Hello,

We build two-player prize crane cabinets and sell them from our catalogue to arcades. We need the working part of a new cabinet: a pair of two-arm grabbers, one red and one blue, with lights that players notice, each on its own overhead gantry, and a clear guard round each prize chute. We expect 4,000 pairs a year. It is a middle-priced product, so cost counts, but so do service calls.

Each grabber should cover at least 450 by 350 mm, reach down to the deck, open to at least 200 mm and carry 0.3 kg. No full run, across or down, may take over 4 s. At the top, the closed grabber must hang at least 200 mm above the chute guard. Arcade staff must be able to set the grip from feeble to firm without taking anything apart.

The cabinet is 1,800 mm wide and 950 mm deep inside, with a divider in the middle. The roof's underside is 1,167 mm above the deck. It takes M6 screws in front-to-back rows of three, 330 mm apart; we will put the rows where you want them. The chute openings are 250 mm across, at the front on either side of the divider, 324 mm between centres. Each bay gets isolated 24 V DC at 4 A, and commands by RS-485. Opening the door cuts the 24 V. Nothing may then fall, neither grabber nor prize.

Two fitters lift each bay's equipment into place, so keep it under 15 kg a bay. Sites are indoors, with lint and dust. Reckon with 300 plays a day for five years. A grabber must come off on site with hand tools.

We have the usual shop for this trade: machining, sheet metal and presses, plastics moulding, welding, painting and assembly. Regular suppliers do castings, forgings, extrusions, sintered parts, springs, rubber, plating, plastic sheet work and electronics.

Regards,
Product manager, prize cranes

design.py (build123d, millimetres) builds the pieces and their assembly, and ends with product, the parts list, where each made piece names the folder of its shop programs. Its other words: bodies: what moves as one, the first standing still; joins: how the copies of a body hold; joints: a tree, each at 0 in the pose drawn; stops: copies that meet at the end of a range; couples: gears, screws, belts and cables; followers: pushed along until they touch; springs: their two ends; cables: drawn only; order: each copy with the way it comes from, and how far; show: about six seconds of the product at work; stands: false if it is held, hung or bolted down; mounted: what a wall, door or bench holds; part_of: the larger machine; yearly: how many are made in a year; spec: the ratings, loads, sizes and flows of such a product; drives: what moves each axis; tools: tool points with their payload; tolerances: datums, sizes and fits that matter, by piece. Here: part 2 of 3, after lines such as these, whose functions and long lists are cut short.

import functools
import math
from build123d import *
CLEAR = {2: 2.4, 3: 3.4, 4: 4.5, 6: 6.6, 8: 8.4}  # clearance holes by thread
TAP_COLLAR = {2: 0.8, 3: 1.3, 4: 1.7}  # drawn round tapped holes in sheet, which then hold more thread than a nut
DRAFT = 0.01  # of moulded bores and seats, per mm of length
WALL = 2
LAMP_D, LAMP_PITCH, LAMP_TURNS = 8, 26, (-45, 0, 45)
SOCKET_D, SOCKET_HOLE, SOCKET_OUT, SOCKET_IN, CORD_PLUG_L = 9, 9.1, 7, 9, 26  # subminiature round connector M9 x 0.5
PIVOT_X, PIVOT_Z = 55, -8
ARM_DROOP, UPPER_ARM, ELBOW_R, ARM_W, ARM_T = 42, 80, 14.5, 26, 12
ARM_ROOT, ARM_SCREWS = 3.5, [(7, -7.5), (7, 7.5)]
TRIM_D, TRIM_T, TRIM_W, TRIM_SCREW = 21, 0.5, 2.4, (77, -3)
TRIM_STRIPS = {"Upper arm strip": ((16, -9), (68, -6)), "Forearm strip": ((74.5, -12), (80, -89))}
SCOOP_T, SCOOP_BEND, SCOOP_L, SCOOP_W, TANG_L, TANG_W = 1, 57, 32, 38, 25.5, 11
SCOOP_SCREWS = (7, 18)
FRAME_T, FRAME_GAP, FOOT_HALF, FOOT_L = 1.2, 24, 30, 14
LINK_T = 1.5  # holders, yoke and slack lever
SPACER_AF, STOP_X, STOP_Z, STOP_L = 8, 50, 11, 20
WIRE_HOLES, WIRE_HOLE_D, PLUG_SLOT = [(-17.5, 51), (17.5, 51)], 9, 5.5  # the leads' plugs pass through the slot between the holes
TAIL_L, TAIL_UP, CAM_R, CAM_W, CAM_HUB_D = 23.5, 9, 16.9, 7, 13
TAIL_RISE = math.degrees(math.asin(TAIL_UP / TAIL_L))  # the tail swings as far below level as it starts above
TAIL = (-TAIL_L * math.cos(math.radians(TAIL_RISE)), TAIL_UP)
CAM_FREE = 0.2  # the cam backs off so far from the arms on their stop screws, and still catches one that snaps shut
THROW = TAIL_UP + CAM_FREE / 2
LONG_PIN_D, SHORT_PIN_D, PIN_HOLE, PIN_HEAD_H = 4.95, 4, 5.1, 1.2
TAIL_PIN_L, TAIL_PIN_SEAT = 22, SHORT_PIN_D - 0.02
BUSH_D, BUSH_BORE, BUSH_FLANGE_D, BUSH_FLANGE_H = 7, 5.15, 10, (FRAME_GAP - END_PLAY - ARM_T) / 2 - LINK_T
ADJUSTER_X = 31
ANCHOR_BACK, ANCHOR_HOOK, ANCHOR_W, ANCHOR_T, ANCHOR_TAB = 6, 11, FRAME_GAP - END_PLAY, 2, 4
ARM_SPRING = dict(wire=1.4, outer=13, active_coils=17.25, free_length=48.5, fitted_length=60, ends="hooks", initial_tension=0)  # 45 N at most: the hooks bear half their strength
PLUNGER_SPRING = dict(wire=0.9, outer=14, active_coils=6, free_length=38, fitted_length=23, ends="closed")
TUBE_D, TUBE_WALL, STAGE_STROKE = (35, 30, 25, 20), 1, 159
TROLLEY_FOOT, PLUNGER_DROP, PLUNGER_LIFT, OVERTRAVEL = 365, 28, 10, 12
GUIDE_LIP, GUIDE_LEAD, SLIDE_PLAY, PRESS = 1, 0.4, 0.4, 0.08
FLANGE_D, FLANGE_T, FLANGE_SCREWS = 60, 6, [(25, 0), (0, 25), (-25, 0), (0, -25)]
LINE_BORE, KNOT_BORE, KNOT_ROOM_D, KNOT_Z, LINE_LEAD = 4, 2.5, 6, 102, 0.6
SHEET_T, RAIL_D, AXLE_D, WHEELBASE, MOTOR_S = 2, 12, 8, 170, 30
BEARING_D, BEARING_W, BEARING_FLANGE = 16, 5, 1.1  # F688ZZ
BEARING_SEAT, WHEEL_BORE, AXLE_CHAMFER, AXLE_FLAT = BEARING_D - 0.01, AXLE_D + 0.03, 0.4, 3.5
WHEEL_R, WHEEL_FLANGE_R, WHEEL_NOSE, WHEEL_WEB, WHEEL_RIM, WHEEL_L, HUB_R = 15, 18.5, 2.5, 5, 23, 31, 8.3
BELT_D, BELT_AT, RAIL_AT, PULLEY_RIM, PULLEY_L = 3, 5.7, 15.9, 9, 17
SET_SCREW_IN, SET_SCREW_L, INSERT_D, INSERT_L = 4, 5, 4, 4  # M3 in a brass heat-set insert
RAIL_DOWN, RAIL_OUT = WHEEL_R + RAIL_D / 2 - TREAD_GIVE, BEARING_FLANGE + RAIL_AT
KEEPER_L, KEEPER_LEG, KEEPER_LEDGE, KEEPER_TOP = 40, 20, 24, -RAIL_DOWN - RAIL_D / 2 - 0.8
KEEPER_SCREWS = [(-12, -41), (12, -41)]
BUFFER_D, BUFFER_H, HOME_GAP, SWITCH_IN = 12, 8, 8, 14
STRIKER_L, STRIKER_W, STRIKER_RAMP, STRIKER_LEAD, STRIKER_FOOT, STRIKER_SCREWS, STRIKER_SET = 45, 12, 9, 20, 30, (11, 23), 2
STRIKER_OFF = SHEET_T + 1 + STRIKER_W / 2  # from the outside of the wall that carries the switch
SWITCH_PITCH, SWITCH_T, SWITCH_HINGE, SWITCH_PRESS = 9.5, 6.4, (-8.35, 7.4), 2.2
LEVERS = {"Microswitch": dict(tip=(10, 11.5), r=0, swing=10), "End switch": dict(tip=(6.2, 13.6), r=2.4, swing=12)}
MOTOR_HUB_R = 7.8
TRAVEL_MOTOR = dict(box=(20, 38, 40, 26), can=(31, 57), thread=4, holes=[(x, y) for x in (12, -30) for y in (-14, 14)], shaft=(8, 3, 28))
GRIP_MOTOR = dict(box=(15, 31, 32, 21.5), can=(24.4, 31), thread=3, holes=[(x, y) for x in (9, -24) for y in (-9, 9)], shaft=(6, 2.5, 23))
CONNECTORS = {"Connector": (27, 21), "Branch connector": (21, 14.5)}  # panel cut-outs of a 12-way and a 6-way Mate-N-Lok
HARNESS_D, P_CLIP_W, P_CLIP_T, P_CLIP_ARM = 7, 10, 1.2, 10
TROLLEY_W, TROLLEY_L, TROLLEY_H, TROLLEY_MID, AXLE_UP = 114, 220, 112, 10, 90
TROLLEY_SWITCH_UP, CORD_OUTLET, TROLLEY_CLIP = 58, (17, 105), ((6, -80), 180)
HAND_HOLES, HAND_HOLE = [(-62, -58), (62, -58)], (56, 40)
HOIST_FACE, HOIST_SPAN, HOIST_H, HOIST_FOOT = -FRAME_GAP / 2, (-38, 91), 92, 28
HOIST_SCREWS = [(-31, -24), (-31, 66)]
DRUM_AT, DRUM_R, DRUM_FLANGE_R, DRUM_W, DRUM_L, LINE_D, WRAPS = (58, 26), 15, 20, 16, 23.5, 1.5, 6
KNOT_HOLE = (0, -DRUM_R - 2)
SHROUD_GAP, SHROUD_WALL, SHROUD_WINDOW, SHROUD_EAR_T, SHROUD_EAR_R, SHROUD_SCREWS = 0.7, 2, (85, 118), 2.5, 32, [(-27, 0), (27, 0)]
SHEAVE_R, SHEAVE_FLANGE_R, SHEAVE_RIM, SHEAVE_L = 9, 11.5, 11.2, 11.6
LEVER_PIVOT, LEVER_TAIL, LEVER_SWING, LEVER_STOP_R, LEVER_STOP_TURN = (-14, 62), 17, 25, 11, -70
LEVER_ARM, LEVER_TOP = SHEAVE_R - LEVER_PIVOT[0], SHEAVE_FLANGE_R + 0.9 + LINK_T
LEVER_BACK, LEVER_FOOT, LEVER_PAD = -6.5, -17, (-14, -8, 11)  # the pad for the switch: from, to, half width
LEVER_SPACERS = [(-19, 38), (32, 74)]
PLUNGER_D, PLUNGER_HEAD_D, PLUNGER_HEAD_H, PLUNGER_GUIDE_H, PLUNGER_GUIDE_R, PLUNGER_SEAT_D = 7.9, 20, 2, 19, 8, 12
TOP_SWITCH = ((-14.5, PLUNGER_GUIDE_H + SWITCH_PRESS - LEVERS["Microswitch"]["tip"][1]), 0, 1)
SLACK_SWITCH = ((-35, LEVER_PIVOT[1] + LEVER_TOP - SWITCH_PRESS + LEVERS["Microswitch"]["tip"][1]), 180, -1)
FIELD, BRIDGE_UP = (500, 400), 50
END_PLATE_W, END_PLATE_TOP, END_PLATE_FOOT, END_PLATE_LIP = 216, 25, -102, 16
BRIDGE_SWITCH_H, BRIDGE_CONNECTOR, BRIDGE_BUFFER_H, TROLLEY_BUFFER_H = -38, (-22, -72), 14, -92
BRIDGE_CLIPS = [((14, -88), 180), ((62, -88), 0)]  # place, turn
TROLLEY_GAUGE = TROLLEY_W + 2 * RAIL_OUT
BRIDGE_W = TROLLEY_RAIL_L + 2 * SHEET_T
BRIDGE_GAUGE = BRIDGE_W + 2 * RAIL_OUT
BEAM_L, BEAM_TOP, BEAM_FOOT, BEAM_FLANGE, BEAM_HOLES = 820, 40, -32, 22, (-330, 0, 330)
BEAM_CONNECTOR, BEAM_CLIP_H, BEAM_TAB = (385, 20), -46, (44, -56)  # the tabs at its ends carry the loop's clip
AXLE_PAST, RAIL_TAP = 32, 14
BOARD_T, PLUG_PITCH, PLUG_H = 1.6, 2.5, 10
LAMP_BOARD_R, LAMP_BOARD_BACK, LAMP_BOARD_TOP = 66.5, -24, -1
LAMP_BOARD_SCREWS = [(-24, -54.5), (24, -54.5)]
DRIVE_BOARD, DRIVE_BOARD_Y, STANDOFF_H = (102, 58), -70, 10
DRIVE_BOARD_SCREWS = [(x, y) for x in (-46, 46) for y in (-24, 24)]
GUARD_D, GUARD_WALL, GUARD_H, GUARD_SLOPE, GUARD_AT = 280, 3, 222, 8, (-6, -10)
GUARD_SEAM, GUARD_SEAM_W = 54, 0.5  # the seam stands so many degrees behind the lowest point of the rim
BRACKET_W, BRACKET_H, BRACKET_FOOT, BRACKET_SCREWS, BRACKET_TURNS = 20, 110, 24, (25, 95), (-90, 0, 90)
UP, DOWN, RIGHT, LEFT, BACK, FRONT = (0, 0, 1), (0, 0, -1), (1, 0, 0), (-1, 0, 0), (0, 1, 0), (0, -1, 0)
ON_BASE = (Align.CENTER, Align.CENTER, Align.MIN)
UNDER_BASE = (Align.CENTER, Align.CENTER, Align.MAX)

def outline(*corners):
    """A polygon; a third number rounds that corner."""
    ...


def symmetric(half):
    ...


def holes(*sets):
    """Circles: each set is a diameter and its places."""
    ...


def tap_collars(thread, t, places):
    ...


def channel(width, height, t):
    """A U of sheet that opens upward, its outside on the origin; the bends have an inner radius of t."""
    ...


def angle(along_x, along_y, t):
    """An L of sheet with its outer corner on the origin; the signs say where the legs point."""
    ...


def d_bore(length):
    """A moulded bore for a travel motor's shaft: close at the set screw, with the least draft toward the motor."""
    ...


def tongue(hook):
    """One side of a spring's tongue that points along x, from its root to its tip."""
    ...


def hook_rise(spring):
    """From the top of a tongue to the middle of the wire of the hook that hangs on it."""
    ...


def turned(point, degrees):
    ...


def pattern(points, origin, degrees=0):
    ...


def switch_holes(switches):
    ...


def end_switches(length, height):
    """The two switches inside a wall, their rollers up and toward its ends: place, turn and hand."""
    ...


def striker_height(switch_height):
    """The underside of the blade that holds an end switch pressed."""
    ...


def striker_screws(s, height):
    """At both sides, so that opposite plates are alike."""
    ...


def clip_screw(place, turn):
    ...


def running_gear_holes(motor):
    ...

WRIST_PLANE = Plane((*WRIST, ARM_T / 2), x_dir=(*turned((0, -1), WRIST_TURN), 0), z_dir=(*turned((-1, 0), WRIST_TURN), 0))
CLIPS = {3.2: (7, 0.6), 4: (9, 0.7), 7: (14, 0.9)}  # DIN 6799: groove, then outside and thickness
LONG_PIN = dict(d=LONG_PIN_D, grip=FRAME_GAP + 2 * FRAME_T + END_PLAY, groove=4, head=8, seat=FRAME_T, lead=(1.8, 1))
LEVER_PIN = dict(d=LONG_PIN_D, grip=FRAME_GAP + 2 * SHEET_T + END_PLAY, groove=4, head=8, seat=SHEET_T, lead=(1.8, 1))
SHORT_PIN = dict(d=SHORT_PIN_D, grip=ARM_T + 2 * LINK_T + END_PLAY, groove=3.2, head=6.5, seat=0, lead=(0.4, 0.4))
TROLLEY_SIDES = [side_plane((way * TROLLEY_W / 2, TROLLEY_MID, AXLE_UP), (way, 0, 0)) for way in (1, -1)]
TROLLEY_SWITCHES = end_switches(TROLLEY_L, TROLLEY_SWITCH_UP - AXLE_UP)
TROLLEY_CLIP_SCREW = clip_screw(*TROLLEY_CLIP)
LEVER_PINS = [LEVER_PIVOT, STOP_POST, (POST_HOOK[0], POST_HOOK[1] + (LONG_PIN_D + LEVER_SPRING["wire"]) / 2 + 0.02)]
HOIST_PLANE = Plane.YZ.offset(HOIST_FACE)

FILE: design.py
def make_trolley_frame():
    half, top = TROLLEY_L / 2, TROLLEY_H - AXLE_UP
    with BuildPart() as frame:
        extrude(Plane.XZ.offset(-TROLLEY_MID) * (Pos(0, -SHEET_T) * channel(TROLLEY_W, TROLLEY_H + SHEET_T, SHEET_T)), half, both=True)
        extrude(TROLLEY_SIDES[0] * symmetric([(half, -TROLLEY_H), (half, top, 8)]), -TROLLEY_W, mode=Mode.INTERSECT)
        for side, motor in zip(TROLLEY_SIDES, (True, False)):
            with BuildSketch(side):
                add(running_gear_holes(motor))
                with Locations(*HAND_HOLES):
                    RectangleRounded(*HAND_HOLE, 8)
                if not motor:
                    add(holes((2, switch_holes(TROLLEY_SWITCHES)), (4, [TROLLEY_CLIP_SCREW])))
            extrude(amount=-SHEET_T, mode=Mode.SUBTRACT)
            extrude(side.offset(-SHEET_T) * tap_collars(4, SHEET_T, KEEPER_SCREWS + ([] if motor else [TROLLEY_CLIP_SCREW])), -TAP_COLLAR[4])
        board = pattern(DRIVE_BOARD_SCREWS, (0, DRIVE_BOARD_Y))
        extrude(holes((PLUNGER_SEAT_D, [(0, 0)]), (4, FLANGE_SCREWS), (CLEAR[4], HOIST_SCREWS), (SOCKET_HOLE, [CORD_OUTLET]), (CLEAR[3], board)), -SHEET_T, mode=Mode.SUBTRACT)
        extrude(tap_collars(4, SHEET_T, FLANGE_SCREWS), TAP_COLLAR[4])
    return frame.part


def make_hoist_plate():
    (front, rear), nose = HOIST_SPAN, SLACK_SWITCH[0][0] - SWITCH_PITCH - 1
    with BuildPart() as plate:
        extrude(Plane.XZ.offset(-rear) * (Pos(HOIST_FACE, 0) * angle(-HOIST_FOOT, HOIST_H, SHEET_T)), rear - nose)
        side = outline((front, 0), (rear, 0), (rear, 40, 8), (36, 82, 8), (-28, HOIST_H, 8), (nose, HOIST_H, 3), (nose, 78, 3), (front, 66, 3))
        extrude(HOIST_PLANE * side, -HOIST_FOOT, mode=Mode.INTERSECT)
        with BuildSketch(HOIST_PLANE):
            add(holes((10, [DRUM_AT]), (CLEAR[4], pattern(TRAVEL_MOTOR["holes"], DRUM_AT)), (3, pattern(SHROUD_SCREWS, DRUM_AT))))
            add(holes((PIN_HOLE, LEVER_PINS), (CLEAR[3], LEVER_SPACERS), (2, switch_holes([TOP_SWITCH, SLACK_SWITCH]))))
        extrude(amount=-SHEET_T, mode=Mode.SUBTRACT)
        extrude(holes((4, HOIST_SCREWS), (10, [FLANGE_SCREWS[2]])), SHEET_T, mode=Mode.SUBTRACT)
        extrude(Plane.XY.offset(SHEET_T) * tap_collars(4, SHEET_T, HOIST_SCREWS), TAP_COLLAR[4])
    return plate.part


def make_lever_bracket():
    """Stands on two spacers before the hoist plate, so that the slack lever's three pins bear at both ends."""
    (low_y, _), (high_y, high_z), (post_y, post_z), rim = *LEVER_SPACERS, LEVER_PINS[2], 6
    corners = [(post_y - rim, post_z + rim), (post_y - rim, post_z - rim), (low_y + rim, post_z - rim), (high_y + rim, high_z - rim), (high_y + rim, high_z + rim), (LEVER_PIVOT[0] - rim, LEVER_PIVOT[1] + rim + 2)]
    with BuildPart() as bracket:
        extrude(outline(*[(*p, 4) for p in corners]), SHEET_T)
        extrude(holes((PIN_HOLE, LEVER_PINS), (CLEAR[3], LEVER_SPACERS)), SHEET_T, mode=Mode.SUBTRACT)
    return bracket.part


def make_slack_lever():
    """About its pivot. Web and cheeks close round the pulley with gaps narrower than the line, which so can't leave it.
    The stop pin passes through the slots in the cheeks; the tail has the switch's pad and the spring's tongue."""
    width, front, bend_foot = ARM_T + 2 * LINK_T, LEVER_ARM + SHEAVE_FLANGE_R + 0.5, LEVER_TOP - 2 * LINK_T
    (pad_from, pad_to, pad), flat = LEVER_PAD, ARM_T / 2 - LINK_T
    spare = math.degrees(0.25 / LEVER_STOP_R)  # the slot is wider than the pin
    with BuildPart() as lever:
        web = Pos(0, LEVER_TOP) * Rot(0, 0, 180) * channel(width, 2 * LINK_T + 0.5, LINK_T)
        extrude(Plane.YZ.offset(LEVER_BACK) * web, front - LEVER_BACK)
        for way in (1, -1):
            with BuildSketch(Plane.XZ.offset(way * ARM_T / 2)):
                add(outline((LEVER_BACK, bend_foot), (LEVER_BACK, LEVER_FOOT, 5), (LEVER_ARM / 2, LEVER_FOOT, 8), (front, -SHEAVE_FLANGE_R - 1, 9), (front, bend_foot)))
                add(holes((BUSH_D, [(0, 0)]), (SHORT_PIN_D + 0.1, [(LEVER_ARM, 0)])), mode=Mode.SUBTRACT)
                with BuildLine() as arc:
                    CenterArc((0, 0), LEVER_STOP_R, LEVER_STOP_TURN - LEVER_SWING + spare, LEVER_SWING - 2 * spare)
                SlotArc(arc.wire(), LONG_PIN_D + 0.5, mode=Mode.SUBTRACT)
            extrude(amount=way * LINK_T)
        half = [(LEVER_BACK, flat), (pad_to, flat, 0.5), (pad_to, pad, 1), (pad_from, pad, 1), (pad_from, flat, 1), *[(-x, *rest) for x, *rest in tongue(LEVER_TAIL)]]
        extrude(Plane.XY.offset(LEVER_TOP) * outline(*half, *[(x, -y, *r) for x, y, *r in reversed(half)]), LINK_T, dir=DOWN)
    return lever.part


def make_line_pulley():
    """Its V fills the slack lever from cheek to cheek."""
    bore, hub, half, rim, root = SHORT_PIN_D / 2 + 0.1, 4, SHEAVE_L / 2, SHEAVE_RIM / 2, SHEAVE_R - LINE_D / 2
    side = [(hub - 0.1, half), (hub, 1), (root - 1.6, 1), (SHEAVE_FLANGE_R - 1.4, rim), (SHEAVE_FLANGE_R, rim), (SHEAVE_FLANGE_R, rim - 0.9), (root, 0.6)]
    with BuildPart() as pulley:
        revolve(Plane.XZ * outline((bore + DRAFT * SHEAVE_L, half), *side, *[(r, -z) for r, z in reversed(side)], (bore, -half)), Axis.Z)
    return pulley.part


def with_cross_hole(blank, height, diameter=INSERT_D):
    """A blank with its hole from the back, for an insert or a screw."""
    with BuildPart() as piece:
        add(blank)
        with Locations(Plane((0, 0, height), z_dir=BACK)):
            Cylinder(diameter / 2, TUBE_D[0] / 2, align=ON_BASE, mode=Mode.SUBTRACT)
    return piece.part


def drum_blank():
    with BuildPart() as drum:
        outside = [(DRUM_FLANGE_R, 0), (DRUM_FLANGE_R, 1.6), (DRUM_R, 2), (DRUM_R, DRUM_W - 2), (DRUM_FLANGE_R, DRUM_W - 1.6), (DRUM_FLANGE_R, DRUM_W)]
        revolve(Plane.XZ * outline((0, 0), *outside, (DRUM_R - 2.2, DRUM_W), (DRUM_R - 2.5, 2.5, 1), (MOTOR_HUB_R, 2.5, 1), (MOTOR_HUB_R - 0.3, DRUM_L), (0, DRUM_L)), Axis.Z)
        add(d_bore(DRUM_L), mode=Mode.SUBTRACT)
        with Locations((*KNOT_HOLE, DRUM_W)):  # the line is knotted behind this hole
            Hole(1, 2)
    return drum.part


def make_drum():
    return with_cross_hole(drum_blank(), DRUM_L - SET_SCREW_IN)


def make_drum_guard():
    """Closes round both flanges of the drum with a gap narrower than the line, which leaves by its window."""
    inside, height = DRUM_FLANGE_R + SHROUD_GAP, DRUM_W / 2 - HOIST_FACE + 0.5
    outside = inside + SHROUD_WALL
    with BuildPart() as guard:
        revolve(Plane.XZ * outline((inside + 0.2, 0), (outside + 0.2, 0), (outside - 0.2, height), (inside, height)), Axis.Z)
        for way in (1, -1):
            extrude(outline((way * (outside - 1), -5), (way * SHROUD_EAR_R, -5, 3.5), (way * SHROUD_EAR_R, 5, 3.5), (way * (outside - 1), 5)), SHROUD_EAR_T)
        extrude(holes((CLEAR[3], SHROUD_SCREWS)), SHROUD_EAR_T, mode=Mode.SUBTRACT)
        for x, y in (p for p in TRAVEL_MOTOR["holes"] if math.hypot(*p) < outside):  # notches over the heads of the motor's screws
            notch = Rot(0, 0, math.degrees(math.atan2(y, x))) * (Plane.YZ * symmetric([(4.7, 0), (4.5, 3.5, 0.5)]))
            extrude(notch, 2 * outside, dir=(x, y, 0), mode=Mode.SUBTRACT)
        extrude(outline((0, 0), *[turned((2 * outside, 0), turn) for turn in SHROUD_WINDOW]), height, taper=-0.6, mode=Mode.SUBTRACT)
    return guard.part


GUIDE_COLLAR = -2 * SHEET_T
PLUNGER_TOP = PLUNGER_GUIDE_H + PLUNGER_LIFT + PLUNGER_HEAD_H
PLUNGER_GROOVE = GUIDE_COLLAR - PLUNGER_SPRING["fitted_length"]
PLUNGER_END = -SHEET_T - PLUNGER_DROP


def make_plunger():
    """The line runs through it; the rising tubes lift it off the top switch."""
    r, head, bore, slot = PLUNGER_D / 2, PLUNGER_HEAD_D / 2, LINE_BORE / 2, PLUNGER_GROOVE - CLIPS[7][1] - 0.1
    under = PLUNGER_TOP - PLUNGER_HEAD_H
    with BuildPart() as plunger:
        stem = [(r, under), (r, PLUNGER_GROOVE), (3.5, PLUNGER_GROOVE), (3.5, slot), (r, slot), (r, PLUNGER_END + 0.4), (r - 0.4, PLUNGER_END)]
        mouth = [(bore, PLUNGER_TOP - 2 * LINE_LEAD), (bore + 2 * LINE_LEAD, PLUNGER_TOP)]
        revolve(Plane.XZ * outline(*mouth, (head, PLUNGER_TOP), (head, under), *stem, (bore, PLUNGER_END)), Axis.Z)
    return plunger.part


def make_plunger_guide():
    """Pressed into the floor from below, up to its collar. Its spigot centres the spring and is the hoist's last stop."""
    bore, seat, end = 4, (PLUNGER_SEAT_D + PRESS) / 2, PLUNGER_GROOVE + OVERTRAVEL
    with BuildPart() as guide:
        spigot = [(seat - 0.3, end), (seat - 0.15, GUIDE_COLLAR), (PLUNGER_GUIDE_R, GUIDE_COLLAR), (PLUNGER_GUIDE_R - 0.1, -SHEET_T)]
        body = [(seat, -SHEET_T), (seat, 0.2), (seat - 0.1, 1), (seat - 0.3, PLUNGER_GUIDE_H)]
        revolve(Plane.XZ * outline((bore + DRAFT * (PLUNGER_GUIDE_H - end), end), *spigot, *body, (bore + 0.4, PLUNGER_GUIDE_H), (bore, PLUNGER_GUIDE_H - 0.4)), Axis.Z)
    return guide.part


# ---------------------------------------------------------------- running gear, bridge and fixed frame
def belt_groove():
    half = BELT_D / 2 + 0.05
    return outline((WHEEL_R, BELT_AT - half, 1.4), (WHEEL_FLANGE_R + 1, BELT_AT - half - 0.2), (WHEEL_FLANGE_R + 1, BELT_AT + half + 0.2), (WHEEL_R, BELT_AT + half, 1.4))


def wheel_section(rim, length, hub):
    """Half section of a cored wheel with a belt groove; its nose bears on the bearing's inner ring."""
    with BuildSketch() as section:
        add(outline((0, 0), (5.2, 0), (5.3, WHEEL_NOSE), (WHEEL_FLANGE_R, WHEEL_NOSE), (WHEEL_FLANGE_R, rim), (WHEEL_R - 1.7, rim), (WHEEL_R - 2, WHEEL_WEB, 1), (hub, WHEEL_WEB, 1), (hub - 0.3, length), (0, length)))
        add(belt_groove(), mode=Mode.SUBTRACT)
    return section.sketch


def wheel_blank(bore_foot=WHEEL_BORE, bore_top=WHEEL_BORE):
    groove = RAIL_D / 2 + 0.2
    with BuildPart() as wheel:
        with BuildSketch(Plane.XZ):
            add(wheel_section(WHEEL_RIM, WHEEL_L, HUB_R))
            add(holes((2 * groove, [(WHEEL_R + groove, RAIL_AT)])), mode=Mode.SUBTRACT)
            add(outline((0, 0), (WHEEL_BORE / 2 + 0.4, 0), (bore_foot / 2, 0.4 + (WHEEL_BORE - bore_foot) / 2), (bore_top / 2, WHEEL_L), (0, WHEEL_L)), mode=Mode.SUBTRACT)
        revolve(axis=Axis.Z)
    return wheel.part


def make_wheel():
    return with_cross_hole(wheel_blank(), WHEEL_L - SET_SCREW_IN)


def pulley_blank():
    with BuildPart() as pulley:
        revolve(Plane.XZ * wheel_section(PULLEY_RIM, PULLEY_L, MOTOR_HUB_R), Axis.Z)
        add(d_bore(PULLEY_L), mode=Mode.SUBTRACT)
    return pulley.part


def make_motor_pulley():
    return with_cross_hole(pulley_blank(), PULLEY_L - SET_SCREW_IN)


def make_axle(over_plates):
    with BuildPart() as axle:
        Cylinder(AXLE_D / 2, over_plates + 2 * AXLE_PAST)
        chamfer(axle.edges().filter_by(GeomType.CIRCLE), AXLE_CHAMFER)
        with Locations(*[(0, AXLE_FLAT, way * (over_plates / 2 + AXLE_PAST)) for way in (1, -1)]):  # flats for the set screws
            Box(AXLE_D, AXLE_D, 4 * SET_SCREW_IN, align=(Align.CENTER, Align.MIN, Align.CENTER), mode=Mode.SUBTRACT)
    return axle.part


def make_rail(length):
    with BuildPart() as rail:
        Cylinder(RAIL_D / 2, length)
        with Locations(Plane.XY.offset(length / 2), Plane.YX.offset(length / 2)):
            Hole(3, RAIL_TAP)
            Hole(2.5, RAIL_TAP + 3)
    return rail.part


def make_keeper():
    """Reaches under the rail, so that the wheels can't climb off."""
    with BuildPart() as keeper:
        extrude(Plane.ZY * (Pos(0, KEEPER_TOP) * angle(KEEPER_LEDGE, -KEEPER_LEG, SHEET_T)), KEEPER_L / 2, both=True)
        extrude(holes((CLEAR[4], KEEPER_SCREWS)), SHEET_T, mode=Mode.SUBTRACT)
    return keeper.part


def make_striker():
    """Its foot lies on z = 0 and its blade's underside on y = 0; the slots set how far it presses the roller."""
    knee, ramp = Pos(STRIKER_L, 2 * SHEET_T), Rot(0, 0, STRIKER_LEAD)
    with BuildSketch() as side:
        add(angle(STRIKER_L, STRIKER_FOOT, SHEET_T))
        with BuildLine() as arc:
            CenterArc((STRIKER_L, 2 * SHEET_T), 1.5 * SHEET_T, -90, STRIKER_LEAD)
        trace(arc.line, SHEET_T)
        add(knee * ramp * outline((0, -2 * SHEET_T), (STRIKER_RAMP, -2 * SHEET_T), (STRIKER_RAMP, -SHEET_T), (0, -SHEET_T)))
    with BuildPart() as striker:
        extrude(Plane.ZY * side.sketch, STRIKER_W / 2, both=True)
        with BuildSketch():
            with Locations(*[(0, up) for up in STRIKER_SCREWS]):
                SlotCenterToCenter(STRIKER_SET, CLEAR[4], rotation=90)
        extrude(amount=SHEET_T, mode=Mode.SUBTRACT)
    return striker.part


BRIDGE_SWITCHES = end_switches(END_PLATE_W, BRIDGE_SWITCH_H)
TROLLEY_RAILS = [(way * TROLLEY_GAUGE / 2, -BRIDGE_UP - RAIL_DOWN) for way in (1, -1)]
TROLLEY_STRIKER = (TROLLEY_W / 2 - STRIKER_OFF, striker_height(TROLLEY_SWITCH_UP - AXLE_UP - BRIDGE_UP))
BRIDGE_STRIKER = (BRIDGE_W / 2 - STRIKER_OFF, striker_height(BRIDGE_SWITCH_H))


def make_end_plate():
    """Front and rear are alike; the rear one carries motor, switches, connector and the loops' clips."""
    half, strikers = END_PLATE_W / 2, striker_screws(*TROLLEY_STRIKER)
    clips = [clip_screw(*clip) for clip in BRIDGE_CLIPS]
    with BuildPart() as plate:
        extrude(Plane.ZY * (Pos(0, END_PLATE_TOP) * angle(-END_PLATE_LIP, END_PLATE_FOOT - END_PLATE_TOP, SHEET_T)), half, both=True)
        extrude(symmetric([(half - 38, END_PLATE_FOOT, 6), (half, -45, 6), (half, END_PLATE_TOP)]), -END_PLATE_LIP, mode=Mode.INTERSECT)
        with BuildSketch():
            add(running_gear_holes(True))
            add(holes((CLEAR[6], TROLLEY_RAILS), (2, switch_holes(BRIDGE_SWITCHES)), (4, strikers + clips)))
            with Locations(BRIDGE_CONNECTOR):
                RectangleRounded(*CONNECTORS["Branch connector"], 1)
        extrude(amount=-SHEET_T, mode=Mode.SUBTRACT)
        extrude(Plane.XY.offset(-SHEET_T) * tap_collars(4, SHEET_T, KEEPER_SCREWS + clips), -TAP_COLLAR[4])
        extrude(tap_collars(4, SHEET_T, strikers), TAP_COLLAR[4])
    return plate.part


BRIDGE_RAILS = [(way * BRIDGE_GAUGE / 2, -RAIL_DOWN) for way in (1, -1)]


def make_beam():
    """Its flange is bolted under the cabinet's roof."""
    half, (tab_w, tab_foot) = BEAM_L / 2, BEAM_TAB
    tapped_holes = striker_screws(*BRIDGE_STRIKER) + [(way * (BEAM_CONNECTOR[0] + P_CLIP_ARM), BEAM_CLIP_H) for way in (1, -1)]
    with BuildPart() as beam:
        extrude(Plane.ZY * (Pos(0, BEAM_TOP) * angle(BEAM_FLANGE, tab_foot - BEAM_TOP, SHEET_T)), half, both=True)
        with BuildSketch():
            add(symmetric([(half - tab_w, 2 * tab_foot - BEAM_FOOT), (half - tab_w, tab_foot), (half - tab_w - 12, BEAM_FOOT, 6)]))
            add(holes((CLEAR[6], BRIDGE_RAILS), (4, tapped_holes)))
            with Locations(*[(way * BEAM_CONNECTOR[0], BEAM_CONNECTOR[1]) for way in (1, -1)]):
                RectangleRounded(*CONNECTORS["Connector"], 1)
        extrude(amount=SHEET_T, mode=Mode.SUBTRACT)
        extrude(Plane.XY.offset(SHEET_T) * tap_collars(4, SHEET_T, tapped_holes), TAP_COLLAR[4])
        extrude(Plane.ZX.offset(BEAM_TOP) * holes((CLEAR[6], [(BEAM_FLANGE - 9, s) for s in BEAM_HOLES])), -SHEET_T, mode=Mode.SUBTRACT)
    return beam.part


# ---------------------------------------------------------------- chute guard
def make_chute_guard(hand):
    """Rolled hot from sheet. Its rim falls toward +x, and its seam lies toward +y (hand 1) or -y."""
    half_gap = math.degrees(GUARD_SEAM_W / GUARD_D)
    with BuildPart() as guard:
        wall = outline((GUARD_D / 2 - GUARD_WALL, 0), (GUARD_D / 2, 0), (GUARD_D / 2, 2 * GUARD_H), (GUARD_D / 2 - GUARD_WALL, 2 * GUARD_H))
        revolve(Rot(0, 0, hand * GUARD_SEAM + half_gap) * (Plane.XZ * wall), Axis.Z, 360 - 2 * half_gap)
        split(bisect_by=Plane(Pos(0, 0, GUARD_H) * Rot(0, GUARD_SLOPE, 0)), keep=Keep.BOTTOM)
        with Locations(*[Rot(0, 0, turn) * Pos(GUARD_D / 2, 0, z) * Rot(0, 90, 0) for turn in BRACKET_TURNS for z in BRACKET_SCREWS]):
            Cylinder(CLEAR[4] / 2, 4 * GUARD_WALL, mode=Mode.SUBTRACT)
    return guard.part


def make_guard_bracket():
    """Its foot is screwed to the deck."""
    with BuildPart() as bracket:
        extrude(Plane.XZ * angle(BRACKET_FOOT, BRACKET_H, SHEET_T), BRACKET_W / 2, both=True)
        screws = [(0, z) for z in BRACKET_SCREWS]
        extrude(Plane.YZ * holes((4, screws)), SHEET_T, mode=Mode.SUBTRACT)
        extrude(Plane.YZ.offset(SHEET_T) * tap_collars(4, SHEET_T, screws), TAP_COLLAR[4])
        extrude(holes((CLEAR[4], [(BRACKET_FOOT - 8, 0)])), SHEET_T, mode=Mode.SUBTRACT)
    return bracket.part


# ---------------------------------------------------------------- boards
def lamp_board_corners():
    short = LAMP_BOARD_R * math.tan(math.radians(22.5))
    half = [(short, -LAMP_BOARD_R), (LAMP_BOARD_R, -short), (LAMP_BOARD_R, LAMP_BOARD_BACK)]
    return half + [(-x, y) for x, y in reversed(half)]


def make_lamp_board():
    with BuildPart() as board:
        extrude(outline(*lamp_board_corners()), BOARD_T)
        extrude(holes((3.2, LAMP_BOARD_SCREWS)), BOARD_T, mode=Mode.SUBTRACT)
    return board.part


def make_drive_board():
    with BuildPart() as board:
        Box(*DRIVE_BOARD, BOARD_T, align=ON_BASE)
        extrude(holes((3.2, DRIVE_BOARD_SCREWS)), BOARD_T, mode=Mode.SUBTRACT)
    return board.part


# ---------------------------------------------------------------- bought parts
HEADS = {  # diameter and height
    "ISO7045": {2: (4, 1.6), 3: (5.6, 2.4), 4: (8, 3.1)},
    "ISO7380": {3: (5.7, 1.65), 6: (10.5, 3.3)},
    "ISO4762": {4: (7, 4)},
    "TAPPING": {2.9: (5.5, 2.4)},
}
HEX_KEY = {"ISO7380": {3: 2, 6: 4}, "ISO4762": {4: 3}, "ISO4026": {3: 1.5}}
NUTS = {"ISO4032 M3": (3, 5.5, 2.4, 0), "ISO7040 M8": (8, 13, 6.8, 2.4)}  # thread, across flats, height, nylon ring
WASHER = (8.4, 16, 1.6)  # ISO 7089 M8


def make_screw(name):
    standard, size = name.split()
    d, length = (float(n) for n in size.lstrip("M").split("x"))
    head_d, head_h = HEADS[standard][d] if standard in HEADS else (d, 0)
    crown = {"ISO4762": 0.1, "ISO7380": 0.8}.get(standard, 0.5) * head_h
    tip = [(d / 2, 0.8 * d - length), (0.1 * d, -length)] if standard == "TAPPING" else [(d / 2, 0.12 * d - length), (0.38 * d, -length)]
    head = [(head_d / 2, head_h, crown), (head_d / 2, 0)] if head_h else []
    with BuildPart() as screw:
        revolve(Plane.XZ * outline((0, head_h), *head, (d / 2, 0), *tip, (0, -length)), Axis.Z)
        with BuildSketch(Plane.XY.offset(head_h)):
            if standard in HEX_KEY:
                RegularPolygon(HEX_KEY[standard][d] / 2, 6, major_radius=False)
            else:
                Rectangle(0.9 * d, 0.22 * d)
                Rectangle(0.22 * d, 0.9 * d)
        extrude(amount=-0.4 * d, mode=Mode.SUBTRACT)
    return screw.part


def make_nut(name):
    d, across, height, ring = NUTS[name]
    with BuildPart() as nut:
        with BuildSketch():
            RegularPolygon(across / 2, 6, major_radius=False)
        extrude(amount=height)
        if ring:
            Cylinder(0.45 * across, height + ring, align=ON_BASE)
        Hole(d / 2)
    return nut.part


def make_washer():
    with BuildPart() as washer:
        Cylinder(WASHER[1] / 2, WASHER[2], align=ON_BASE)
        Hole(WASHER[0] / 2)
    return washer.part


def make_tail_pin():
    with BuildPart() as pin:
        Cylinder(SHORT_PIN_D / 2, TAIL_PIN_L, align=ON_BASE)
        chamfer(pin.edges().filter_by(GeomType.CIRCLE), 0.4)
    return pin.part


def make_clip(groove):
    """Open toward -x."""
    outside, thickness = CLIPS[groove]
    with BuildPart() as clip:
        with BuildSketch():
            Circle(outside / 2)
            Circle(groove / 2, mode=Mode.SUBTRACT)
            Rectangle(outside, 0.85 * groove, align=(Align.MAX, Align.CENTER), mode=Mode.SUBTRACT)
        extrude(amount=thickness)
    return clip.part


def make_insert():
    with BuildPart() as insert:
        Cylinder(INSERT_D / 2, INSERT_L, align=UNDER_BASE)
        Hole(1.5)
    return insert.part


def make_standoff():
    with BuildPart() as standoff:
        with BuildSketch():
            RegularPolygon(2.75, 6, major_radius=False)
            Circle(1.5, mode=Mode.SUBTRACT)
        extrude(amount=STANDOFF_H)
    return standoff.part


MOTOR_BOSS = 2


def motor_terminals(box, can, **_):
    return [(-box[1] - can[1] - 3, way * can[0] / 3, -MOTOR_BOSS - can[0] / 2) for way in (1, -1)]


def make_gearmotor(box, can, thread, holes, shaft):
    """The case, its mounting face on z = 0 and the shaft's axis on z."""
    ahead, behind, width, depth = box
    with BuildPart() as motor:
        with BuildSketch(Plane.XY.offset(-MOTOR_BOSS)):
            with Locations(((ahead - behind) / 2, 0)):
                RectangleRounded(ahead + behind, width, 4)
        extrude(amount=-depth)
        with Locations(Plane((-behind, 0, -MOTOR_BOSS - can[0] / 2), z_dir=LEFT)):
            Cylinder(can[0] / 2, can[1], align=ON_BASE)
            Cylinder(can[0] / 6, can[1] + 2, align=ON_BASE)
        with Locations(*motor_terminals(box, can)):
            Box(3, 0.5, 2.5, align=(Align.MIN, Align.CENTER, Align.CENTER))
        with Locations(*holes):
            Cylinder(thread, MOTOR_BOSS, align=UNDER_BASE)
            Hole(thread / 2, 8)
        Cylinder(shaft[0] / 2 + 3, MOTOR_BOSS, align=UNDER_BASE)
        Hole(shaft[0] / 2 + 0.02, depth - 2)
    return motor.part


def make_motor_shaft(box, shaft, **_):
    d, flat, length = shaft
    with BuildPart() as output:
        with Locations((0, 0, 2 - box[3])):
            Cylinder(d / 2, box[3] - 2 + length, align=ON_BASE)
        with Locations((0, flat, 1)):
            Box(d, d, length, align=(Align.CENTER, Align.MIN, Align.MIN), mode=Mode.SUBTRACT)
    return output.part


SWITCH_TERMINALS = [(-8, -6.4, SWITCH_T / 2), (0, -6.4, SWITCH_T / 2), (8, -6.4, SWITCH_T / 2)]  # common, normally open, normally closed


def make_switch():
    with BuildPart() as switch:
        extrude(outline((-9.9, -2.9, 0.6), (9.9, -2.9, 0.6), (9.9, 7.3, 0.6), (-9.9, 7.3, 0.6)), SWITCH_T)
        extrude(holes((2.35, switch_holes([((0, 0), 0, 1)]))), SWITCH_T, mode=Mode.SUBTRACT)
        with Locations(*SWITCH_TERMINALS):
            Box(0.5, 3.5, 2, align=(Align.CENTER, Align.MIN, Align.CENTER))
    return switch.part


def make_switch_lever(tip, r, **_):
    """About its hinge; r is the radius of its roller, if it has one."""
    x, y = tip[0] - SWITCH_HINGE[0], tip[1] - SWITCH_HINGE[1]
    with BuildPart() as lever:
        extrude(Plane.XY.offset(1.2) * outline((-0.15, -0.07), (0.15, -0.07), (0.15, 1), (x, y - 0.3), (x, y), (-0.15, 1.25)), SWITCH_T - 2.4)
        if r:
            with Locations((x, y, SWITCH_T / 2)):
                Cylinder(r, SWITCH_T / 2)
    return lever.part


def make_outer_ring():
    with BuildPart() as ring:
        Cylinder(BEARING_D / 2, BEARING_W - BEARING_FLANGE, align=UNDER_BASE)
        Cylinder(BEARING_D / 2 + 1, BEARING_FLANGE, align=ON_BASE)
        Hole(5.35)
    return ring.part


def make_inner_ring():
    with BuildPart() as ring:
        with Locations((0, 0, BEARING_FLANGE)):
            Cylinder(5.3, BEARING_W, align=UNDER_BASE)
        Hole(AXLE_D / 2)
    return ring.part


def make_belt(centres):
    pitch_r = WHEEL_R + BELT_D / 2
    with BuildPart() as belt:
        with BuildLine():
            Line((0, -pitch_r), (centres, -pitch_r))
            ThreePointArc((centres, -pitch_r), (centres + pitch_r, 0), (centres, pitch_r))
            Line((centres, pitch_r), (0, pitch_r))
            ThreePointArc((0, pitch_r), (-pitch_r, 0), (0, -pitch_r))
        with BuildSketch(Plane((0, -pitch_r, 0), z_dir=RIGHT)):
            Circle(BELT_D / 2)
        sweep()
    return belt.part


def make_buffer():
    with BuildPart() as buffer:
        Cone(BUFFER_D / 2 - 1, BUFFER_D / 2, BUFFER_H, align=UNDER_BASE)
    return buffer.part


def make_lamp():
    """The lens; its light is on the board behind it."""
    shank = (LAMP_D + PRESS) / 2
    with BuildPart() as lamp:
        revolve(Plane.XZ * outline((0, -1.5), (4.5, -1.5), (4.5, 0), (shank, 0), (shank, 6, 3.8), (0, 6)), Axis.Z)
    return lamp.part


def make_plug(ways):
    """A shrouded JST XH header and its keyed plug, as one piece"""
    length = PLUG_PITCH * (ways + 1) - 0.1
    with BuildPart() as plug:
        Box(length, 5.75, 7, align=ON_BASE)
        Box(length - 1.7, 4.1, PLUG_H, align=ON_BASE)
        with Locations((0, -2.5, 0)):
            Box(1.2, 0.75, PLUG_H, align=ON_BASE)
    return plug.part


CONNECTOR_OUT, CONNECTOR_IN = 22, 16


def make_connector(name):
    """A panel cap whose ears latch behind the panel, and its plug, as one piece"""
    w, h = (size - 0.2 for size in CONNECTORS[name])
    with BuildPart() as connector:
        with BuildSketch():
            RectangleRounded(w + 3, h + 3, 1)
        extrude(amount=3)
        with BuildSketch(Plane.XY.offset(-CONNECTOR_IN)):
            RectangleRounded(w, h, 1)
        extrude(amount=CONNECTOR_IN + CONNECTOR_OUT)
        extrude(Plane.XZ * symmetric([(w / 2 - 0.1, -8), (w / 2 + 0.6, -SHEET_T - 0.05)]), 4, both=True)
    return connector.part


def make_grommet():
    r = WIRE_HOLE_D / 2
    with BuildPart() as grommet:
        revolve(Plane.XZ * outline((3, 1.2, 0.5), (r + 1, 1.2, 0.5), (r + 1, 0), (r, 0), (r, -FRAME_T), (r + 1, -FRAME_T), (r + 1, -FRAME_T - 1.2, 0.5), (3, -FRAME_T - 1.2, 0.5)), Axis.Z)
    return grommet.part

def make_cord_socket():
    """Fitted from behind a 2 mm wall, whose outside is z = 0."""
    with BuildPart() as socket:
        revolve(Plane.XZ * outline((0, SOCKET_OUT), (SOCKET_D / 2, SOCKET_OUT), (SOCKET_D / 2, -WALL), (5.7, -WALL), (5.7, -WALL - 2), (4, -WALL - 2), (4, -SOCKET_IN), (0, -SOCKET_IN)), Axis.Z)
    return socket.part


def make_socket_nut():
    with BuildPart() as nut:
        with BuildSketch():
            RegularPolygon(5.5, 6, major_radius=False)
        extrude(amount=2)
        Hole(SOCKET_D / 2)
    return nut.part


def make_cord_plug():
    """Moulded onto the cord, with its coupling ring and bend guard, as one piece"""
    with BuildPart() as plug:
        revolve(Plane.XZ * outline((0, SOCKET_OUT), (SOCKET_D / 2, SOCKET_OUT), (SOCKET_D / 2, 3), (5.7, 3), (5.7, 11), (5, 11), (5, 19), (3.3, CORD_PLUG_L), (0, CORD_PLUG_L)), Axis.Z)
    return plug.part


def make_p_clip():
    """The cable runs along y over the origin, and the screw stands at +x."""
    r = HARNESS_D / 2
    with BuildPart() as clip:
        with BuildSketch(Plane.XZ):
            add(holes((HARNESS_D + 2 * P_CLIP_T, [(0, r + P_CLIP_T)])))
            Rectangle(P_CLIP_ARM + 5, 2 * P_CLIP_T, align=(Align.MIN, Align.MIN))
            add(holes((HARNESS_D, [(0, r + P_CLIP_T)])), mode=Mode.SUBTRACT)
        extrude(amount=P_CLIP_W / 2, both=True)
        extrude(holes((CLEAR[4], [(P_CLIP_ARM, 0)])), 2 * P_CLIP_T, mode=Mode.SUBTRACT)
    return clip.part


# ---------------------------------------------------------------- layout: each unit is laid out in its order of assembly
# Every machine screw has a nylon locking patch on its thread
SCREWS = {
    "Frame screw": "ISO7045 M3x6",
    "Arm screw": "ISO7045 M3x16",
    "Scoop screw": "ISO7380 M3x5",
    "Trim screw": "TAPPING 2.9x6.5",
    "Tapping screw": "TAPPING 2.9x6.5",
    "Board screw": "TAPPING 2.9x9.5",
    "Switch screw": "ISO7045 M2x10",
    "Cam switch screw": "ISO7045 M2x8",
    "Band screw": "ISO7045 M2x5",
    "Motor screw": "ISO7380 M3x6",
    "Flange screw": "ISO7045 M4x10",
    "Adjusting screw": "ISO4762 M4x25",
    "Stop screw": f"ISO4026 M3x{STOP_L}",
    "Neck screw": "ISO7045 M4x6",
    "Key screw": "ISO7045 M3x6",
    "Gantry screw": "ISO7045 M4x6",
    "Long gantry screw": "ISO7045 M4x8",
    "Set screw": f"ISO4026 M3x{SET_SCREW_L}",
    "Rail screw": "ISO7380 M6x12",
}
PLACES, BODIES = {}, {"frame": []}
JOINS, JOINTS, STOPS, COUPLES, FOLLOWERS, SPRINGS, DRIVES, CABLES, ORDER, MOUNTED, TOOLS = ([] for _ in range(11))
FLIP = Rot(180, 0, 0)
HUB_GAP = {TRAVEL_MOTOR["shaft"][1]: 0.5, AXLE_FLAT: 0.55}  # from the flat to the insert, which stays outside the bore


def spot(place, *point):
    return [round(v, 3) for v in (place * Pos(*point)).position]


def aim(place, *way):
    return [round(v, 4) for v in (place * Pos(*way)).position - place.position]


def add_copy(piece, body, place):
    PLACES.setdefault(piece, []).append(place)
    name = f"{piece}-{len(PLACES[piece])}"
    BODIES.setdefault(body, []).append(name)
    return name


def put(steps, piece, body, place, way=None, travel=30, **how):
    """One copy and its step. It comes along its own z, unless a way or a path is given."""
    name = add_copy(piece, body, place)
    steps.append({"put": [name], **(how or {"from": way or aim(place, *UP), "travel": travel})})
    return name


def put_group(steps, name, group, way=None, travel=30, **how):
    steps += [{"group": name, "steps": group}, {"put": ["@" + name], **(how or {"from": way, "travel": travel})}]


def put_at(steps, piece, body, face, points, height=0):
    return [put(steps, piece, body, face * Pos(*p, height), travel=35) for p in points]


def joint(name, kind, on, place, axis=UP, **more):
    """Each joint has the name of the body that it moves."""
    JOINTS.append({"name": name, "type": kind, "on": on, "moves": name, "at": spot(place, 0, 0, 0), "axis": aim(place, *axis), **more})


def stop(name, value, *between):
    STOPS.append({"joint": name, "at": value, "between": list(between)})


def cable(d, finish, *points):
    """Through (body, point) or (body, point, direction); without a direction it follows its neighbours."""
    through = []
    for k, (body, point, *way) in enumerate(points):
        before, after = Vector(points[max(k - 1, 0)][1]), Vector(points[min(k + 1, len(points) - 1)][1])
        along = Vector(way[0]) if way else (after - Vector(point)).normalized() + (Vector(point) - before).normalized() if 0 < k < len(points) - 1 else after - before
        through.append([body, [round(v, 2) for v in point], [round(v, 3) for v in along.normalized()]])
    CABLES.append({"d": d, "finish": finish, "through": through})


def leads(body, terminals, frame, route, ends, arrive):
    """Two wires side by side, from terminals (point, direction) along a route to a plug."""
    for k, (colour, terminal, end) in enumerate(zip(("red", "black"), terminals, ends)):
        shift = 0.9 * k - 0.45
        cable(1.2, f"{colour} plastic", (body, *terminal), *[(body, spot(frame, x + shift, y + shift, z + shift)) for x, y, z in route], (body, end, arrive))


def plug_ways(plug, ways, first):
    return [spot(plug, PLUG_PITCH * (first + k - (ways + 1) / 2), 0, PLUG_H) for k in range(2)]


def fit_pin(steps, kind, body, place, plate=None):
    pin = put(steps, f"{kind} pin", body, place, travel=40)
    if plate:
        JOINS.append([pin, plate, "press"])
    return pin


def fit_clip(steps, kind, body, pin_place):
    pin = {"Long": LONG_PIN, "Lever": LEVER_PIN, "Short": SHORT_PIN}[kind]
    place = pin_place * Pos(0, 0, -pin["grip"] - CLIPS[pin["groove"]][1] - 0.025)
    return put(steps, "Short pin clip" if kind == "Short" else "Long pin clip", body, place, aim(place, *RIGHT), 15)


def fit_switch(steps, name, body, face, switch, kind="Microswitch", pressed=False, screw="Switch screw"):
    """Returns its joint and lever, and the two terminals that are wired: an end switch opens when it is pressed, the others close."""
    (at, turn, hand), size = switch, LEVERS[kind]
    place = face * Pos(*at, SWITCH_T / 2) * Rot(0, 0, turn) * Rot(0, 90 - 90 * hand, 0) * Pos(0, 0, -SWITCH_T / 2)
    hinge, (x, y) = place * Pos(*SWITCH_HINGE), (size["tip"][k] - SWITCH_HINGE[k] for k in (0, 1))
    swung = math.degrees(math.atan2(y, x) - math.asin((y - SWITCH_PRESS) / math.hypot(x, y))) if pressed else 0
    put(steps, kind, body, place, aim(face, *UP))
    lever = add_copy("Switch lever" if kind == "Microswitch" else "Roller lever", name, hinge * Rot(0, 0, -swung))
    steps[-1]["put"].append(lever)
    joint(name, "hinge", body, hinge, DOWN, range=[-swung, size["swing"] - swung])
    put_at(steps, screw, body, face, switch_holes([switch]), SWITCH_T)
    return (name, lever), [(spot(place, *SWITCH_TERMINALS[k]), aim(place, *FRONT)) for k in (0, 1 if kind == "Microswitch" else 2)]


def trips(switch, striker):
    FOLLOWERS.append({"joint": switch[0], "between": [switch[1], striker], "toward": -1})


def fit_motor(steps, kind, body, shaft_body, place, wall, spin=0, **how):
    """A gearmotor behind a wall, with its screws. Returns its two copies and its terminals."""
    size, screw = (GRIP_MOTOR, "Motor screw") if kind == "Grip" else (TRAVEL_MOTOR, "Long gantry screw")
    case = put(steps, f"{kind} gearmotor", body, place, aim(place, *DOWN), 40, **how)
    shaft = add_copy(f"{kind} motor shaft", shaft_body, place * Rot(0, 0, spin))
    steps[-1]["put"].append(shaft)
    put_at(steps, screw, body, place, size["holes"], wall)
    joint(shaft_body, "hinge", body, place)
    return [case, shaft], [spot(place, *t) for t in motor_terminals(**size)]


def fit_set_screw(steps, body, place, height, flat):
    put(steps, "Set screw", body, place * Pos(0, flat + SET_SCREW_L, height) * Rot(-90, 0, 0), travel=12)


def fit_hub(steps, piece, body, place, height, flat=TRAVEL_MOTOR["shaft"][1]):
    """A moulding with its insert goes on its shaft; the set screw bears on the flat."""
    group, seat = [], place * Pos(0, flat, height) * Rot(-90, 0, 0)
    hub = put(group, piece, body, place)
    JOINS.append([put(group, "Insert", body, seat * Pos(0, 0, INSERT_L + HUB_GAP[flat]), travel=10), hub, "press"])  # heat-set
    put_group(steps, hub.lower(), group, aim(place, *UP), 40)
    fit_set_screw(steps, body, place, height, flat)
    return hub


def fit_bushes(steps, body, link, place):
    """Their flanges are captive between the link and the plates on either side."""
    for face in (place, place * FLIP):
        JOINS.append([put(steps, "Pivot bush", body, face * Pos(0, 0, ARM_T / 2 + LINK_T), travel=10), link, "press"])


def fit_board(steps, piece, body, place, plugs):
    board = put(steps, piece, body, place)
    places = {ref: place * Pos(*at, BOARD_T) for ref, (_, at) in plugs.items()}
    for ref, (ways, _) in plugs.items():
        JOINS.append([put(steps, f"Plug {ways}-way", body, places[ref], travel=15), board, "solder"])
    return board, places


def fit_spring(steps, piece, size, lower, upper, way=None, across=BACK, **how):
    """From one (body, point) toward another; across is the axis of its first loop."""
    along = Vector(upper[1]) - Vector(lower[1])
    place = Plane(lower[1], x_dir=Vector(across).cross(along), z_dir=along).location
    name = put(steps, piece, upper[0], place, way, 30, **how)
    SPRINGS.append({"copy": name, "from": list(lower), "to": [upper[0], spot(place, 0, 0, size["fitted_length"])]})
    return name


def fit_running_gear(steps, carriage, sides, walls, over_plates, gauge_rails, motor, axle_piece, grip):
    """Bearings, axles, wheels and belts of a trolley or bridge, which all pull on its rails."""
    drive_wheels, belt_wheels = [], {}
    for axle, s in (("drive", WHEELBASE / 2), ("second", -WHEELBASE / 2)):
        body, seats = f"{carriage} {axle} axle", [side * Pos(way * s, 0, 0) for side, way in zip(sides, (1, -1))]
        for seat, wall in zip(seats, walls):
            JOINS.append([put(steps, "Bearing outer ring", carriage, seat, travel=15), wall, "press"])
            steps[-1]["put"].append(add_copy("Bearing inner ring", body, seat))
        put(steps, axle_piece, body, seats[0] * Pos(0, 0, -over_plates / 2), travel=over_plates + 2 * AXLE_PAST)
        joint(body, "hinge", carriage, seats[0])
        belt_wheels[axle] = []
        for seat in seats:
            hub = seat * Pos(0, 0, BEARING_FLANGE)
            belt_wheels[axle].append(fit_hub(steps, "Wheel", body, hub, WHEEL_L - SET_SCREW_IN, AXLE_FLAT))
    hub = sides[0] * Pos(MOTOR_S, 0, BEARING_FLANGE)
    pulley = fit_hub(steps, "Motor pulley", f"{carriage} motor", hub, PULLEY_L - SET_SCREW_IN)
    short = put(steps, "Motor belt", carriage, hub * Pos(0, 0, BELT_AT), in_place="wound")
    long = put(steps, "Axle belt", carriage, sides[1] * Pos(-WHEELBASE / 2, 0, BEARING_FLANGE + BELT_AT), in_place="wound")
    COUPLES.extend([
        {"follows": f"{carriage} drive axle", "drive": carriage, "between": [belt_wheels["drive"][0], gauge_rails[0]], "friction": True},
        {"follows": f"{carriage} second axle", "drive": f"{carriage} drive axle", "between": [belt_wheels["second"][1], belt_wheels["drive"][1]], "belt": long},
        {"follows": f"{carriage} motor", "drive": f"{carriage} drive axle", "between": [pulley, belt_wheels["drive"][0]], "belt": short},
    ])
    # 100 rpm on 30 mm wheels. The belt passes 10 N, and the wheels slip at a fifth of the weight on them (grip).
    # Rolling and cable drag ask under 3 N, the start 2 to 4 N more. The self-locking worm stands as the brake
    DRIVES.append({"joint": carriage, "by": motor, "rated": min(10, grip), "peak": grip, "speed": 157, "brake": True})


def fit_keepers(steps, body, sides):
    for side in sides:
        put(steps, "Keeper", body, side, travel=40)
        put_at(steps, "Gantry screw", body, side, KEEPER_SCREWS, SHEET_T)


def fit_buffers(steps, body, face, wall, points):
    buffers = [put(steps, "Buffer", body, face * Pos(*p), aim(face, *DOWN), 15) for p in points]
    JOINS.extend([buffer, wall, "glue"] for buffer in buffers)
    return buffers


def fit_striker(steps, body, wall, place):
    """wall: the face that it stands on, z toward the carriage."""
    striker = put(steps, "Striker", body, wall * Pos(*place))
    put_at(steps, "Gantry screw", body, wall * Pos(*place), [(0, up) for up in STRIKER_SCREWS], SHEET_T)
    return striker


def fit_p_clip(steps, body, face, at, turn):
    """Returns where the harness passes its lower and its upper edge."""
    put(steps, "P-clip", body, face * Pos(*at) * Rot(0, 0, turn))
    put_at(steps, "Gantry screw", body, face, [clip_screw(at, turn)], 2 * P_CLIP_T)
    return [(body, spot(face, at[0], at[1] + way * P_CLIP_W / 2, HARNESS_D / 2 + P_CLIP_T)) for way in (-1, 1)]


def fit_socket(steps, body, place):
    put(steps, "Cord socket", body, place, aim(place, *DOWN), 20)
    put(steps, "Socket nut", body, place, travel=12)


def lay_arm(steps, bay, hand, unit, parted):
    """An arm in its holder, with its spring and anchor. Returns the holder and the tail pin."""
    head, body, side, group = f"{bay.lower()} head", f"{bay.lower()} {hand} arm", 1 if hand == "right" else -1, []
    pivot = unit * Rot(0, 0, 90 - 90 * side) * Pos(PIVOT_X, 0, PIVOT_Z)
    holder_place = pivot * Rot(0, -parted, 0)
    middle = holder_place * Rot(0, ARM_DROOP, 0) * Rot(90, 0, 0)  # the arm's middle plane
    front = middle * Pos(0, 0, side * ARM_T / 2)
    arm = put(group, f"{bay} {hand} arm", body, middle * Pos(0, 0, -side * ARM_T / 2))
    for trim in ("Elbow trim", *TRIM_STRIPS):
        JOINS.append([put(group, trim, body, front * Pos(0, 0, -TRIM_T if side > 0 else 0), FRONT), arm, "glue"])  # transfer tape
    put(group, "Trim screw", body, front * Pos(*TRIM_SCREW) * Rot(0, 90 - 90 * side, 0))
    wrist = middle * Pos(0, 0, -ARM_T / 2) * WRIST_PLANE.location
    JOINS.extend([put(group, "Insert", body, wrist * Pos(s, 0, 0), travel=10), arm, "press"] for s in SCOOP_SCREWS)  # heat-set
    put(group, "Scoop", body, wrist, travel=15)
    for s in SCOOP_SCREWS:
        put(group, "Scoop screw", body, wrist * Pos(s, 0, SCOOP_T), travel=12)
    holder = put(group, "Holder", body, holder_place, aim(middle, *LEFT), 40)
    put_at(group, "Arm screw", body, middle, ARM_SCREWS, ARM_T / 2 + LINK_T)
    fit_bushes(group, body, holder, middle)
    hook = Vector(spot(holder_place, TAIL[0], 0, TAIL[1])) - Vector(0, 0, (SHORT_PIN_D + ARM_SPRING["wire"]) / 2 + 0.02)
    reach = unit.position.X + side * (ADJUSTER_X + ANCHOR_HOOK) - hook.X
    apex = hook + Vector(reach, 0, math.sqrt(ARM_SPRING["fitted_length"] ** 2 - reach**2))
    fit_spring(group, "Arm spring", ARM_SPRING, (body, list(hook)), (head, list(apex)))
    # The tail pin is greased where the push plates and the spring's hook rub on it: lithium PAO grease, safe on ABS and acetal
    pin = put(group, "Tail pin", body, holder_place * Pos(TAIL[0], TAIL_PIN_L / 2, TAIL[1]) * Rot(90, 0, 0))
    JOINS.append([pin, holder, "press"])
    anchor = Pos(apex.X - side * ANCHOR_HOOK, apex.Y, apex.Z - hook_rise(ARM_SPRING) - ANCHOR_T - 0.02) * Rot(0, 0, 90 - 90 * side)
    put(group, "Spring anchor", head, anchor, path=[[0, 0, -0.85], [-side * 15, 0, 0]])
    put_group(steps, body, group, FRONT, 50)
    joint(body, "hinge", head, pivot, FRONT, range=[-parted, 2 * TAIL_RISE - parted])
    return holder, pin


def cam_pose(parted):
    """How far the cam has pressed the push guide down from its top, and turned past closed, with the arms so far open."""
    drop = CAM_FREE + TAIL_UP - TAIL_L * math.sin(math.radians(TAIL_RISE - parted))
    return drop, math.degrees(math.acos(1 - drop / THROW))
